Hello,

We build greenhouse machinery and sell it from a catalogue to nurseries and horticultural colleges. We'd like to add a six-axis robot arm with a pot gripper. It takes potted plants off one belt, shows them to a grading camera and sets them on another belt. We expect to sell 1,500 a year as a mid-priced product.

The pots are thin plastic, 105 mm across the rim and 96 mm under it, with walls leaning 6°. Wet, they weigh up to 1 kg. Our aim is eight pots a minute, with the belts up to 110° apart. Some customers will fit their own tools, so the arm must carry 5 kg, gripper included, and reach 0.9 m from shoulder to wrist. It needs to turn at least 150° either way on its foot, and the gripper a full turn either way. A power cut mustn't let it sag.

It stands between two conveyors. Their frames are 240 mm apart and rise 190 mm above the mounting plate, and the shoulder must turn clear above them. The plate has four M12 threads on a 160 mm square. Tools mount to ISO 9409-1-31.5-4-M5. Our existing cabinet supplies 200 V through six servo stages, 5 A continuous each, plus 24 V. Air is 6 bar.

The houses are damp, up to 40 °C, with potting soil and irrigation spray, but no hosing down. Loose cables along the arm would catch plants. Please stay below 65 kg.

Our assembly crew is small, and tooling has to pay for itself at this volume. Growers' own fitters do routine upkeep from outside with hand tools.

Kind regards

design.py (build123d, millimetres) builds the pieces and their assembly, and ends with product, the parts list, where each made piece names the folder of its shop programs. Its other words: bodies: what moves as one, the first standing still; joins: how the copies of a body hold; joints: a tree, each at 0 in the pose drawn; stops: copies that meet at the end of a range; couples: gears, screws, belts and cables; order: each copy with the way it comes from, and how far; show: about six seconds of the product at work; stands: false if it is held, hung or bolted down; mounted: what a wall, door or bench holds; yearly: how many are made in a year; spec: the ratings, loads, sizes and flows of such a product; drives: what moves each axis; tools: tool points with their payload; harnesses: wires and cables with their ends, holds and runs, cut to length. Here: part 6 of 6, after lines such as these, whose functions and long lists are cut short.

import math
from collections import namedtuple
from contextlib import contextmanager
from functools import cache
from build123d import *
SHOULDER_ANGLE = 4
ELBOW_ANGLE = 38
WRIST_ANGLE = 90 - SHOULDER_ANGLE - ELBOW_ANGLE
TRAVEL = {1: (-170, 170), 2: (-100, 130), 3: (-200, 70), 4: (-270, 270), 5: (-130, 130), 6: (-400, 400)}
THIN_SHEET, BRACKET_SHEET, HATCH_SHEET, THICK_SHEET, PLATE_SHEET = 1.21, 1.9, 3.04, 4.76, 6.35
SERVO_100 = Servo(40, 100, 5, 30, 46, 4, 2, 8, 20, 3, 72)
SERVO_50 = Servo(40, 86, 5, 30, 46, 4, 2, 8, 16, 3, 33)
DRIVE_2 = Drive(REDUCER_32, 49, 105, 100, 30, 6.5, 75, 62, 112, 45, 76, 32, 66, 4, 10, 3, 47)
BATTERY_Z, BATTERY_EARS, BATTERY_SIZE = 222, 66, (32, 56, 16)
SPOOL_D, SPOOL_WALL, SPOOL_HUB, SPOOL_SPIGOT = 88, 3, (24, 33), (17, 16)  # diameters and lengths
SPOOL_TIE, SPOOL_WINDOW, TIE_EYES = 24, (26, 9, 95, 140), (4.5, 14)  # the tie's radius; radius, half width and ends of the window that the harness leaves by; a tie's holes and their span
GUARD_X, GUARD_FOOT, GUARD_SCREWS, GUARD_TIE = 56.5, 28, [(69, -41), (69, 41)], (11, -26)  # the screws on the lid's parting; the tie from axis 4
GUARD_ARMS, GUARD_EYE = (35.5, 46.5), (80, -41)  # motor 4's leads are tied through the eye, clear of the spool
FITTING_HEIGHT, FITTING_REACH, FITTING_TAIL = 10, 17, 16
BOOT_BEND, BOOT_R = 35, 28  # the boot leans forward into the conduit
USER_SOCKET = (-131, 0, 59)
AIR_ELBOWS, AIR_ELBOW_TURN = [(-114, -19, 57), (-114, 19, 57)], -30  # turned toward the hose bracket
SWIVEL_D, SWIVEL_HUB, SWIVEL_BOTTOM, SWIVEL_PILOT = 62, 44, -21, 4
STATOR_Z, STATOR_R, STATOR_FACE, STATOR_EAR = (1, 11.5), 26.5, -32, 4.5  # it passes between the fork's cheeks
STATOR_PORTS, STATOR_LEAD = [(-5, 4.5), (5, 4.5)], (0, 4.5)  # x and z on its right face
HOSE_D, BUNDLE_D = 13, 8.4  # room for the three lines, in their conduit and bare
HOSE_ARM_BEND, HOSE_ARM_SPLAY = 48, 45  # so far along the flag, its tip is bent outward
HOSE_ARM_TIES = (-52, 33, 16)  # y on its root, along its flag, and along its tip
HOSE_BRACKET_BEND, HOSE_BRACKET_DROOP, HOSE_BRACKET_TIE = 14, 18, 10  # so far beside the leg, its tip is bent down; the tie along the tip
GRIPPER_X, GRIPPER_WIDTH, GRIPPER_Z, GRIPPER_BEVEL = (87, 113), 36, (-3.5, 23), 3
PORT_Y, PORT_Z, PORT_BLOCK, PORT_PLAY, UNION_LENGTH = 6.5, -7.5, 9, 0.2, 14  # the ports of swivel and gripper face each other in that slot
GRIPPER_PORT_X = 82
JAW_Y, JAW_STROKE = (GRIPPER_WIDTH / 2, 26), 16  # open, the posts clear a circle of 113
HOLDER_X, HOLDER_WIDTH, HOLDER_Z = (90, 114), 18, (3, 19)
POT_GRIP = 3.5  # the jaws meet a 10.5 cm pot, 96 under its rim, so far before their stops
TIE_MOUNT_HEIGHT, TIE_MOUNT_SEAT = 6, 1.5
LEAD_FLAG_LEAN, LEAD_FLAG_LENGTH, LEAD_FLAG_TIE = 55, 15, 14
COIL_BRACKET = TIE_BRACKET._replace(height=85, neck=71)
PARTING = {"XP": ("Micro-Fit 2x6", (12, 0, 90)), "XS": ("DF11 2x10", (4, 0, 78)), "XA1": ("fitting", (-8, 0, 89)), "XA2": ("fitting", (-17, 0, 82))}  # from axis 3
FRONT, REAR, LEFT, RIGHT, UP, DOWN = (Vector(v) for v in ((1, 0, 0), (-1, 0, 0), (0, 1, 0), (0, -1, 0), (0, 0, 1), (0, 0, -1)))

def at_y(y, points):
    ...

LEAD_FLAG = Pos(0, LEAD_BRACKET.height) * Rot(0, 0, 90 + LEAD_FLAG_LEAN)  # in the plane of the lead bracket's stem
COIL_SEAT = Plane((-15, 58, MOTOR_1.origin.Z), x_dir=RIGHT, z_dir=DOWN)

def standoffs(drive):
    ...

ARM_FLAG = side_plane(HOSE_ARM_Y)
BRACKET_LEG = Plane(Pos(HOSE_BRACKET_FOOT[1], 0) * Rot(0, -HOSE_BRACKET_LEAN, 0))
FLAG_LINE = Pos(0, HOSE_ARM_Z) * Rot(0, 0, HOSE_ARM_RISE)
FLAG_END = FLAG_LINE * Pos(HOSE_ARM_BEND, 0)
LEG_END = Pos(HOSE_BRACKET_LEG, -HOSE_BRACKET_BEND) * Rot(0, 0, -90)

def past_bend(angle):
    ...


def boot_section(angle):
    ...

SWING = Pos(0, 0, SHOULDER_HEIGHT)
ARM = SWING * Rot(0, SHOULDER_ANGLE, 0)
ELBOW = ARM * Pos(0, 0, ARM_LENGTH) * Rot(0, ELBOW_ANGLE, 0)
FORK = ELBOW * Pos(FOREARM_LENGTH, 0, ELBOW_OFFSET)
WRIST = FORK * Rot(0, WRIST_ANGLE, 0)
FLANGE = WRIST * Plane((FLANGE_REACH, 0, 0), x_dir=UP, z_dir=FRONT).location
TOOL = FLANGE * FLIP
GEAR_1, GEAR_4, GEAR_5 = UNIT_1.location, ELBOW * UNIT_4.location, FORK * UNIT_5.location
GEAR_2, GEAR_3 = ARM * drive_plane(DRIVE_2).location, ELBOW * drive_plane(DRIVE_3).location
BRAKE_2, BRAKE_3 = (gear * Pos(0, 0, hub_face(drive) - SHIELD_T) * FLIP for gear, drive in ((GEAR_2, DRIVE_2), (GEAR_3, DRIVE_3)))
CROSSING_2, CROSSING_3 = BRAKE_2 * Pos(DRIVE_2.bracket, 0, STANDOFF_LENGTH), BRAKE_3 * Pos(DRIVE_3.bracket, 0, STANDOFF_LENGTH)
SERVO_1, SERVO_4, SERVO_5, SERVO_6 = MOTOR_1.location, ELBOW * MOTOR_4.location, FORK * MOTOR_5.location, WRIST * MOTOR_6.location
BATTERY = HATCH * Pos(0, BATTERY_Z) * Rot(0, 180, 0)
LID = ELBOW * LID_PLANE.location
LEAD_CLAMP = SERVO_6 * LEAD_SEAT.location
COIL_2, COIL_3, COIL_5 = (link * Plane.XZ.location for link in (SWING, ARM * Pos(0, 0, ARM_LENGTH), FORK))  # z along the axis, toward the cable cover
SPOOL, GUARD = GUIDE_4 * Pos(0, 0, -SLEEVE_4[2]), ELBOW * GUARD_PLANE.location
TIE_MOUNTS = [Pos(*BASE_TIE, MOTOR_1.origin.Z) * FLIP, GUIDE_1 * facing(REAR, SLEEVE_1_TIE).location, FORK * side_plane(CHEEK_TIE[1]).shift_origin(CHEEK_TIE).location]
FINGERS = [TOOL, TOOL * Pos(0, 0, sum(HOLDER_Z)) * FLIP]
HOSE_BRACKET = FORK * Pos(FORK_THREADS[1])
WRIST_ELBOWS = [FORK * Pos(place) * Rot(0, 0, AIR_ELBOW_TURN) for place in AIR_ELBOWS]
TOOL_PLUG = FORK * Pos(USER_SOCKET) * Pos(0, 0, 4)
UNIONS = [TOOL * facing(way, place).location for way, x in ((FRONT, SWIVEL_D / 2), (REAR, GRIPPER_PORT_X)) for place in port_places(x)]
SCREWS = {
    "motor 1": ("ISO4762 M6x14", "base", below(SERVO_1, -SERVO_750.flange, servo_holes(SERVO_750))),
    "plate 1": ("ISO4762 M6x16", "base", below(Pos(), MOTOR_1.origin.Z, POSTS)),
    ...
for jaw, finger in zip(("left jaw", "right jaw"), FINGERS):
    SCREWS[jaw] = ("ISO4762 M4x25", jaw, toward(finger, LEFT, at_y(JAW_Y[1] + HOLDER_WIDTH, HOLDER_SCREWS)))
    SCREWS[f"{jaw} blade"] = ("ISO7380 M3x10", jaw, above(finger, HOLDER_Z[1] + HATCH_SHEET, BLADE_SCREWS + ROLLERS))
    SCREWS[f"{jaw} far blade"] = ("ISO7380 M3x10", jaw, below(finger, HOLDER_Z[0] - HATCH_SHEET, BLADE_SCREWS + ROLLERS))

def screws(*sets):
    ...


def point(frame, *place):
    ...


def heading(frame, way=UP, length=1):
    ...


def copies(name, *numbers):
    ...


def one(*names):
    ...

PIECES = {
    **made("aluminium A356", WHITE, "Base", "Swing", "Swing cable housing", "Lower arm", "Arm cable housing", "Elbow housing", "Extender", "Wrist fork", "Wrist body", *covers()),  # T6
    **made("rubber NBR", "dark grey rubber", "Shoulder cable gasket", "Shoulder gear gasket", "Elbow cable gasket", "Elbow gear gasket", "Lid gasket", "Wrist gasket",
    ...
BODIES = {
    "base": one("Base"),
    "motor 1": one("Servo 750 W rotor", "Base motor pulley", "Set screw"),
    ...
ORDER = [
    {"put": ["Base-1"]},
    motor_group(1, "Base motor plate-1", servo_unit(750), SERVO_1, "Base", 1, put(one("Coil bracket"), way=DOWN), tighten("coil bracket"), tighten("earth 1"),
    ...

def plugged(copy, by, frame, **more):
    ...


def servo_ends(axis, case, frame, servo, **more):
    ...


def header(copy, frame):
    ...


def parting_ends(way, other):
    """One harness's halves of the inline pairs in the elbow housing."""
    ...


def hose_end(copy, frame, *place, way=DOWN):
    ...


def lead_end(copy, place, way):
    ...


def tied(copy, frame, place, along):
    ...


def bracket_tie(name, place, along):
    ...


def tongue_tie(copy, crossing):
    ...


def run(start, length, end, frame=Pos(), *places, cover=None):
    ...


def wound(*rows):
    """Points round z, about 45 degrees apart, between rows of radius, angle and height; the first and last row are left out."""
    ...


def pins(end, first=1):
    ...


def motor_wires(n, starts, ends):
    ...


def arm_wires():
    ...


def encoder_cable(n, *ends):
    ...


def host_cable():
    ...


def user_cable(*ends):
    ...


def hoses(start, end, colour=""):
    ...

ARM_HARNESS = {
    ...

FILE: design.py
    "holds": {
        "fan": {"at": [-134, 34, 90], "along": [0.5, 0.5, 0.7]},
        "plate": tied("Tie mount-1", TIE_MOUNTS[0], (0, 0, TIE_MOUNT_HEIGHT + 6.3), FRONT),
        "base": tied("Coil bracket-1", COIL_SEAT.location, (8.3, -7.5, COIL_BRACKET.height - 3), RIGHT),
        "axis 1": tied("Tie mount-2", TIE_MOUNTS[1], (0, 0, TIE_MOUNT_HEIGHT + 6.3), FRONT),
        "swing": bracket_tie("swing", (0, -7.5, 30.3), RIGHT),
        "axis 2": tongue_tie("Crossing bracket-1", CROSSING_2),
        "standoff": tied("Standoff-1", BRAKE_2 * Pos(*standoffs(DRIVE_2)[0]), (5, -8.5, 16), (0.25, 0, -1)),
        "column": bracket_tie("column", (-6.5, 7.5, 21), RIGHT),
        "arm": bracket_tie("arm", (-6.2, 7.5, 21), RIGHT),
        "axis 3": tongue_tie("Crossing bracket-2", CROSSING_3),
        "elbow": bracket_tie("elbow", (-5.8, 0, 14), DOWN),
        "guard": {**tied("Coil guard-1", LID, (GUARD_EYE[0], 2.4 - GUARD_ARMS[0], 1), FRONT), "after": "Coil guard-1"},
    },
    "runs": [
        run("PE socket", 70, "bar", Pos(), (-144, 16, 95)),
        run("power", 70, "fan"), run("bar", 50, "fan"), run("M1", 65, "fan", Pos(), (-141, 12, 58)),
        run("fan", 85, "plate", Pos(), (-114, 48, 110)),
        run("E1", 160, "plate", Pos(), (-142, 18, 42), (-126, 46, 62), (-108, 48, 98)),
        run("signal", 142, "plate", Pos(), (-140, 30, 130), (-118, 47, 117)),
        run("user", 165, "plate", Pos(), (-138, 0, 122), (-120, 47, 113)),
        run("signal", 45, "button", Pos(), (-145, 13, 143)),
        run("air in 1", 152, "plate", Pos(), (-138, 34, 155), (-120, 47, 125)),
        run("air in 2", 162, "plate", Pos(), (-136, 18, 150), (-120, 47, 121)),
        run("fan", 145, "PE1", Pos(), (-130, 10, 112), (-122, -45, 122)),
        run("plate", 103, "base"),
        run("base", 410, "axis 1", Pos(), *wound((50, 90, 50), (38, -90, 58), (33, -180, 63), (40, -360, 71), (27, -540, 79)), cover="braid"),
        run("axis 1", 331, "swing", Pos(), (-19, 18, 84), (-2, 20, 96), (5, 9, 114), (0, 0, 140), (0, 2, 199), (0, -2, 234), (0, -28, 251), (0, -60, 246), (-5, -92, 268), cover="braid"),
        run("swing", 52, "PE swing", SWING, (4, -88, -88)),
        run("swing", 315, "axis 2", COIL_2, *wound((104, -90, 96), (48, -55, 102), (34, 0, 104), (34, 135, 97), (32, 270, 86), (33, 405, 82)), cover="braid"),
        run("axis 2", 70, "M2", BRAKE_2, (36, -14, 46), (39, -27, 46), (28, -34, 40)),
        run("axis 2", 87, "B2", BRAKE_2, (36, -4, 47), (37, 16, 47), (29, 30, 42)),
        run("axis 2", 132, "PE2", BRAKE_2, (38, -10, 42), (46, -9, 30), (44, -27, 14), (18, -49, 8)),
        run("axis 2", 72, "standoff", BRAKE_2, (38, -5, 47), (48, 6, 36), cover="braid"),
        run("standoff", 146, "column", BRAKE_2, (61, 5, 1), (90, 0, -10), cover="braid"),
        run("E2", 226, "column", BRAKE_2, (18, 46, 30), (44, 31, 12), (58, 22, 4), (85, 14, -8)),
        run("column", 120, "J1", ARM, (-26, -14, 222), (-34, 10, 212)),
        run("column", 105, "J2", ARM, (-32, -12, 214), (-30, 14, 222)),
        run("column", 160, "arm", ARM, (-18, -24, 230), (-20, -54, 260), (-12, -84, 286)),
        run("J3", 160, "arm", ARM, (-24, 4, 246), (-28, -54, 266), (-18, -80, 284)),
        run("J4", 148, "arm", ARM, (-22, 4, 260), (-12, -54, 268), (-6, -80, 284)),
        run("arm", 382, "axis 3", COIL_3, *wound((143, -90, 87), (62, -45, 92), (42, 0, 94), (42, 135, 82), (36, 225, 68), (30, 285, 61)), cover="braid"),
        run("axis 3", 65, "M3", BRAKE_3, (29, -14, 46), (32, -25, 47), (23, -29, 41)),
        run("axis 3", 78, "B3", BRAKE_3, (29, -4, 47), (30, 14, 47), (22, 23, 42)),
        run("axis 3", 132, "E3", BRAKE_3, (32, -7, 44), (44, 7, 35), (46, 20, 29), (36, 37, 29), (17, 42, 34)),
        run("axis 3", 132, "PE3", BRAKE_3, (34, -9, 42), (45, -8, 28), (44, -28, 14), (16, -42, 8)),
        run("axis 3", 114, "elbow", ELBOW, (32, -60, 9), (40, -44, 20), (47, -30, 36)),
        run("elbow", 48, "guard", ELBOW, (54, -28, 84)),
        run("guard", 100, "M4", ELBOW, (105, -32, 85), (130, -36, 80), (150, -44, 80)),
        run("guard", 112, "E4", ELBOW, (105, -31, 83), (124, -34, 72), (142, -43, 72)),
        *[run("elbow", length, end, ELBOW, (26, -27, 93), (x + 4, -24, z)) for length, (end, (_, (x, _, z))) in zip((66, 80, 90, 100), PARTING.items())],
    ],
    "wires": arm_wires(),
    "cables": [host_cable(), *[encoder_cable(n, f"J{(n + 3) // 2}", f"E{n}", 1 if n % 2 else 7) for n in (1, 2, 3, 4)],
               encoder_cable(5, "J4", "XS"), encoder_cable(6, "J4", "XS", 7, 7), user_cable("user", "XS", 1, 13), *hoses("air in ", "XA")],
}

WRIST_HARNESS = {
    "name": "Wrist", "after": "Wrist air elbow-2",
    "ends": {
        **parting_ends(LEFT, "Arm"), "tool": header("Round socket-1", FORK * Pos(USER_SOCKET)),
        **{f"air out {n}": hose_end(f"Wrist air elbow-{n}", FORK * Pos(place), 0, 0, -FITTING_TAIL) for n, place in enumerate(AIR_ELBOWS, 1)},
        **servo_ends(5, "Servo 100 W case-2", SERVO_5, SERVO_100, after="Wrist belt-1"), **servo_ends(6, "Servo 50 W case-1", SERVO_6, SERVO_50, after="Tool flange-1"),
    },
    "holds": {
        "forearm": tied("Coil guard-1", GUARD, (*GUARD_TIE, BRACKET_SHEET + 5.6), REAR),
        "axis 4": tied("Coil spool-1", SPOOL, (-SPOOL_TIE, 0, -SPOOL_WALL - 5.6), LEFT),
        "fork": bracket_tie("fork", (0, 7.5, 29.3), RIGHT),
        "cheek": tied("Tie mount-3", TIE_MOUNTS[2], (0, -6, TIE_MOUNT_HEIGHT + 2.5), FRONT),
        "motor": {**tied("Lead bracket-1", LEAD_CLAMP * Plane.YZ.location * LEAD_FLAG, (LEAD_FLAG_TIE, -5.5, THIN_SHEET / 2), REAR), "after": "Lead bracket-1"},
    },
    "runs": [
        *[run(end, length, "forearm", ELBOW, (x + 6, 24, z), (44, 27, 88)) for length, (end, (_, (x, _, z))) in zip((90, 104, 115, 125), PARTING.items())],
        run("forearm", 490, "axis 4", SPOOL, *wound((27, 0, -32), (33, -135, -32), (31, -720, -14), (SPOOL_TIE, -900, -8.6)), cover="braid"),
        run("axis 4", 267, "fork", SPOOL, (-15, 17, -4), (0, 22, 7), (12, 13, 22), (10, 2, 40), (2, 0, 58), (0, 0, 80), (0, 0, 204), cover="braid"),
        run("fork", 58, "tool", FORK, (-118, 0, 16)),
        run("fork", 60, "air out 1", FORK, (-115, -10, 16)),
        run("fork", 58, "air out 2", FORK, (-115, 8, 18)),
        run("fork", 80, "M5", FORK, (-116, -4, 20), (-102, -12, 38)),
        run("fork", 145, "E5", FORK, (-116, -16, 8), (-120, -34, 24), (-104, -34, 41)),
        run("fork", 122, "cheek", FORK, (-115, -14, -14), (-102, -42, -30)),
        run("cheek", 285, "motor", COIL_5, *wound((44, -135, 53), (29, -90, 55), (27, 225, 60), (23, 375, 60), (9, 420, 51)), cover="braid"),
        run("motor", 31, "M6"), run("motor", 32, "E6"),
    ],
    "wires": motor_wires(5, pins("XP"), pins("M5")) + motor_wires(6, pins("XP", 7), pins("M6")),
    "cables": [encoder_cable(5, "XS", "E5"), encoder_cable(6, "XS", "E6", 7), user_cable("XS", "tool", 13), *hoses("XA", "air out ")],
}

BATTERY_HARNESS = {
    "name": "Battery", "after": "Hatch gasket-1",
    "ends": {"cell": plugged("Battery pack-1", "lead", BATTERY * Pos(0, BATTERY_SIZE[1] / 2, 10) * Rot(-90, 0, 0), pitch=2), "J5": {"board": "Interface board-1", "ref": "J5"}},
    "runs": [run("cell", 90, "J5", ARM, (-42, 20, 276), (-24, 24, 276))],
    "wires": [["CELL", "cell.1", "J5.1", "AWG26 red", 0.01], ["GND", "cell.2", "J5.2", "AWG26 black", 0.01]],
}

SWITCH_CABLE = {"kind": "4x0.14 robot cable", "d": 3.4, "amps": 0.1}

# The hose ends on the swivel's stator, so axis 6 doesn't move it. Its loop stands out beside the fork and follows the whole range of axis 5;
# it is tied at both ends, so that no pull reaches a fitting.
TOOL_HARNESS = {
    "name": "Tool",
    "ends": {
        "plug": plugged("Round socket-1", "M12 8", TOOL_PLUG * boot_section(BOOT_BEND).location, drawn="Tool plug-1"),
        "slip ring": lead_end("Swivel stator-1", *at_y(STATOR_FACE, [STATOR_LEAD]), RIGHT),
        **{f"wrist {n}": hose_end(f"Wrist air elbow-{n}", place, FITTING_REACH, 0, FITTING_HEIGHT, way=FRONT) for n, place in enumerate(WRIST_ELBOWS, 1)},
        **{f"swivel {n}": hose_end("Swivel stator-1", TOOL, port, way=RIGHT) for n, port in enumerate(at_y(STATOR_FACE, STATOR_PORTS), 1)},
    },
    "holds": {
        "upper": tied("Hose bracket-1", HOSE_BRACKET * BRACKET_LEG.location * LEG_END * past_bend(-HOSE_BRACKET_DROOP), (HOSE_BRACKET_TIE, 0, BRACKET_SHEET + HOSE_D / 2), FRONT),
        "lower": tied("Hose arm-1", TOOL * ARM_FLAG.location * FLAG_END * past_bend(HOSE_ARM_SPLAY), (HOSE_ARM_TIES[2], 0, -HOSE_D / 2), REAR),
        "flag": tied("Hose arm-1", TOOL * ARM_FLAG.location * FLAG_LINE, (HOSE_ARM_TIES[1], 0, -BUNDLE_D / 2), REAR),
        "root": tied("Hose arm-1", TOOL, (0, HOSE_ARM_TIES[0], STATOR_Z[0] + BUNDLE_D / 2), LEFT),
    },
    "runs": [
        run("plug", 149, "upper", FORK, (-104, 0, 124), (-78, -3, 126), (-55, -14, 113), (-41, -37, 99), cover="conduit 10"),
        run("wrist 1", 88, "upper", FORK, (-70, -37, 84)), run("wrist 2", 118, "upper", FORK, (-82, -8, 84), (-54, -34, 98)),
        run("upper", 315, "lower", TOOL, (26, -150, 165), (50, -185, 105), (90, -145, 55), cover="conduit 9"),
        run("lower", 38, "flag"), run("flag", 59, "root", TOOL, (6, -74, 17)),
        run("root", 20, "slip ring"), run("root", 21, "swivel 1"), run("root", 21, "swivel 2"),
    ],
    "cables": [{**SWITCH_CABLE, "from": "plug", "to": "slip ring"}, *hoses("wrist ", "swivel ", " black")],
}

# The two tubes enter the swivel's fittings as the gripper's plate is slid on.
GRIPPER_HARNESS = {
    "name": "Gripper", "after": "@gripper",
    "ends": {
        "slip ring": lead_end("Swivel rotor-1", (SWIVEL_D / 2, 0, PORT_Z), FRONT), "switches": lead_end("Gripper body-1", (GRIPPER_PORT_X, 0, PORT_Z), REAR),
        **{end: hose_end(f"Air union-{n}", UNIONS[n - 1], 0, 0, UNION_LENGTH, way=UP) for n, end in enumerate(("swivel 1", "swivel 2", "gripper 1", "gripper 2"), 1)},
    },
    "runs": [run("slip ring", 52, "switches", TOOL, (56, 0, PORT_Z - 4)), *[run(f"swivel {n}", 23, f"gripper {n}") for n in (1, 2)]],
    "cables": [{**SWITCH_CABLE, "from": "slip ring", "to": "switches"}, *hoses("swivel ", "gripper ", " black")],
}


def axis(n, on, moves, frame, way, drawn=0):
    return {"name": f"axis {n}", "type": "hinge", "on": on, "moves": moves, "at": point(frame), "axis": heading(frame, way), "range": [end - drawn for end in TRAVEL[n]]}


def spindle(name, on, frame):
    return {"name": name, "type": "hinge", "on": on, "moves": name, "at": point(frame), "axis": heading(frame)}


def geared(follows, n, ratio, size, copy=1):
    return {"follows": follows, "drive": f"axis {n}", "ratio": ratio, "between": [f"Reducer {size} input-{copy}", f"Reducer {size} output-{copy}"], "unit": True}


def pose(seconds, *angles, jaws=POT_GRIP):
    return {"move": {**{f"axis {n + 1}": angle for n, angle in enumerate(angles)}, "left jaw": jaws, "right jaw": jaws}, "seconds": seconds}


def level(seconds, belt, place, jaws=POT_GRIP):
    """A pose in which axis 5 keeps the fingers level."""
    return pose(seconds, belt, *place, 0, -sum(place), 0, jaws=jaws)


PICK, PLACE = 0, -110  # axis 1 at the two belts
BEFORE_POT, AT_POT, LIFTED = (13, -4), (25, -22), (15, -30)  # axes 2 and 3: 120 short of the pot, at it, and 150 above

product = {
    "name": "Six-axis greenhouse handling arm with pot gripper",
    "yearly": 1500,
    "pieces": PIECES,
    "bodies": {body: names + screws(*[name for name, (_, rider, _) in SCREWS.items() if rider == body]) for body, names in BODIES.items()},

    "joins": [
        *[[f"{joint} {a}-1", b, how] for joint, link in (("Shoulder", "Lower arm-1"), ("Elbow", "Elbow housing-1"))
          for a, b, how in (("stator", link, "press"), ("rotor", f"{joint} rotor shaft-1", "glue"), ("cable seal", link, "press"))],
        *[[f"{piece}-{n}", f"{joint} {seat}-1", "press"] for n, joint in ((1, "Shoulder"), (2, "Elbow"))
          for piece, seat in (("Rotor bearing inner ring", "rotor shaft"), ("Stator key", "stator"))],
        [*one("Sleeve flange", "Forearm cable sleeve"), "weld"],  # TIG, in a jig
        [*one("Base stop pin", "Base"), "glue"],  # retaining compound
        *[[*one(strip, cover), "glue"] for strip, cover in (("Lid strip", "Elbow lid"), ("Lid label", "Elbow lid"), ("Shoulder strip", "Shoulder gear cover"), ("Elbow strip", "Elbow gear cover"))],
        # screwed, and bedded in flange sealant
        *[[*one(piece, link), "glue"] for piece, link in (("Swing cable housing", "Swing"), ("Arm cable housing", "Lower arm"), ("Crotch plate", "Wrist fork"), ("Wrist hatch", "Wrist body"),
                                                          ("Reducer 17 housing", "Wrist fork"), ("Stub axle", "Wrist fork"), ("Reducer 14 housing", "Wrist body"))],
        # the hardened stop pins are pressed in, wet with retaining compound; locating dowels are only m6 in H7, and the mating piece shuts them in
        *[[pin, link, "press"] for link, pins in (
            ("Base-1", one("Base seal")), ("Swing-1", ["Swing stop pin-1", *copies("Dowel", 1, 2)]), ("Air bulkhead-3", ["Air plug-1"]), ("Air bulkhead-4", ["Air plug-2"]),
            ("Lower arm-1", ["Shoulder stop pin-1", *copies("Dowel", 3, 4)]), ("Shoulder stop pin-1", one("Shoulder stop sleeve")), ("Elbow housing-1", copies("Dowel", 5, 6, 11, 12)),
            ("Reducer 32 output-1", ["Dowel-7"]), ("Reducer 32 output-2", ["Dowel-8"]), ("Reducer 25 output-1", ["Dowel-9"]), ("Reducer 20 output-1", ["Dowel-10"]),
            ("Reducer 17 output-1", one("Small dowel")), ("Gripper jaw-1", copies("Small dowel", 2, 3)), ("Gripper jaw-2", copies("Small dowel", 4, 5)),
            ("Stub axle-1", ["Wrist bearing inner ring-1", "Wrist seal-2"]), ("Reducer 17 housing-1", one("Wrist seal")), ("Tool flange-1", one("Flange dowel")),
            ("Reducer 32 housing-2", one("Shoulder gear seal")), ("Reducer 25 housing-1", one("Elbow gear seal")), ("Reducer 20 housing-1", one("Forearm seal"))) for pin in pins],
    ],
    "joints": [
        axis(1, "base", "swing", SWING, UP), axis(2, "swing", "arm", ARM, LEFT, SHOULDER_ANGLE), axis(3, "arm", "elbow", ELBOW, LEFT, ELBOW_ANGLE),
        axis(4, "elbow", "fork", GEAR_4, UP), axis(5, "fork", "wrist", WRIST, LEFT, WRIST_ANGLE), axis(6, "wrist", "flange", FLANGE, UP),
        spindle("input 1", "base", GEAR_1), spindle("motor 1", "base", SERVO_1), spindle("rotor 2", "arm", GEAR_2), spindle("rotor 3", "elbow", GEAR_3),
        spindle("input 4", "elbow", GEAR_4), spindle("motor 4", "elbow", SERVO_4), spindle("input 5", "fork", GEAR_5), spindle("motor 5", "fork", SERVO_5), spindle("motor 6", "wrist", SERVO_6),
        *[{"name": jaw, "type": "slide", "on": "flange", "moves": jaw, "at": point(finger, sum(GRIPPER_X) / 2, JAW_Y[0], sum(HOLDER_Z) / 2), "axis": heading(finger, LEFT), "range": [0, JAW_STROKE]}
          for jaw, finger in zip(("left jaw", "right jaw"), FINGERS)],
    ],
    "stops": [{"joint": jaw, "at": end, "between": [f"Gripper jaw-{n}", "Gripper body-1"]} for n, jaw in ((1, "left jaw"), (2, "right jaw")) for end in (0, JAW_STROKE)],
    "couples": [
        geared("input 1", 1, -100, 32), geared("rotor 2", 2, 100, 32, 2), geared("rotor 3", 3, 100, 25),
        geared("input 4", 4, -80, 20), geared("input 5", 5, -80, 17), geared("motor 6", 6, -50, 14),
        {"follows": "motor 1", "drive": "input 1", "between": ["Base motor pulley-1", "Base ring pulley-1"], "belt": "Base belt-1"},
        {"follows": "motor 4", "drive": "input 4", "between": ["Forearm motor pulley-1", "Forearm ring pulley-1"], "belt": "Forearm belt-1"},
        {"follows": "motor 5", "drive": "input 5", "between": ["Wrist motor pulley-1", "Wrist driven pulley-1"], "belt": "Wrist belt-1"},
    ],
    "drives": [  # the lesser of the reducer's rating and the motor's torque x ratio x about 0.7
        {"joint": "axis 1", "by": ["Servo 750 W case-1", "Servo 750 W rotor-1"], "rated": 170, "peak": 433, "speed": 288, "brake": True},
        {"joint": "axis 2", "by": ["Shoulder stator-1", "Shoulder rotor-1"], "rated": 178, "peak": 433, "speed": 240, "brake": True},
        {"joint": "axis 3", "by": ["Elbow stator-1", "Elbow rotor-1"], "rated": 87, "peak": 204, "speed": 300, "brake": True},
        {"joint": "axis 4", "by": ["Servo 100 W case-1", "Servo 100 W rotor-1"], "rated": 18, "peak": 54, "speed": 400, "brake": True},
        {"joint": "axis 5", "by": ["Servo 100 W case-2", "Servo 100 W rotor-2"], "rated": 15, "peak": 29, "speed": 405, "brake": True},
        {"joint": "axis 6", "by": ["Servo 50 W case-1", "Servo 50 W rotor-1"], "rated": 5.4, "peak": 17, "speed": 600, "brake": True},
        # one valve works both jaws, and the gripper keeps them in step
        {"joint": "left jaw", "by": ["Gripper body-1", "Gripper jaw-1"], "rated": 45, "peak": 60, "speed": 80},
        {"joint": "right jaw", "by": ["Gripper body-1", "Gripper jaw-2"], "rated": 45, "peak": 60, "speed": 80},
    ],
    "tools": [{"on": "Tool flange-1", "at": point(FLANGE), "payload_kg": 5}],
    "order": ORDER,
    "harnesses": [ARM_HARNESS, WRIST_HARNESS, BATTERY_HARNESS, TOOL_HARNESS, GRIPPER_HARNESS],
    "show": [  # slide the open fingers round a pot, grip and lift it, tilt it toward the grading camera, set it on the other belt and draw back level
        level(0.4, PICK, BEFORE_POT, JAW_STROKE), level(0.5, PICK, AT_POT, JAW_STROKE), level(0.3, PICK, AT_POT), level(0.5, PICK, LIFTED),
        pose(1.1, -50, 0, -45, 40, 35, 90), level(1.1, PLACE, LIFTED), level(0.5, PLACE, AT_POT),
        level(0.3, PLACE, AT_POT, JAW_STROKE), level(0.5, PLACE, BEFORE_POT, JAW_STROKE), pose(1.1, 0, 0, 0, 0, 0, 0, jaws=0),
    ],
    "spec": {"grams": 55000},
    "stands": False,
    "mounted": ["Base-1"],
}
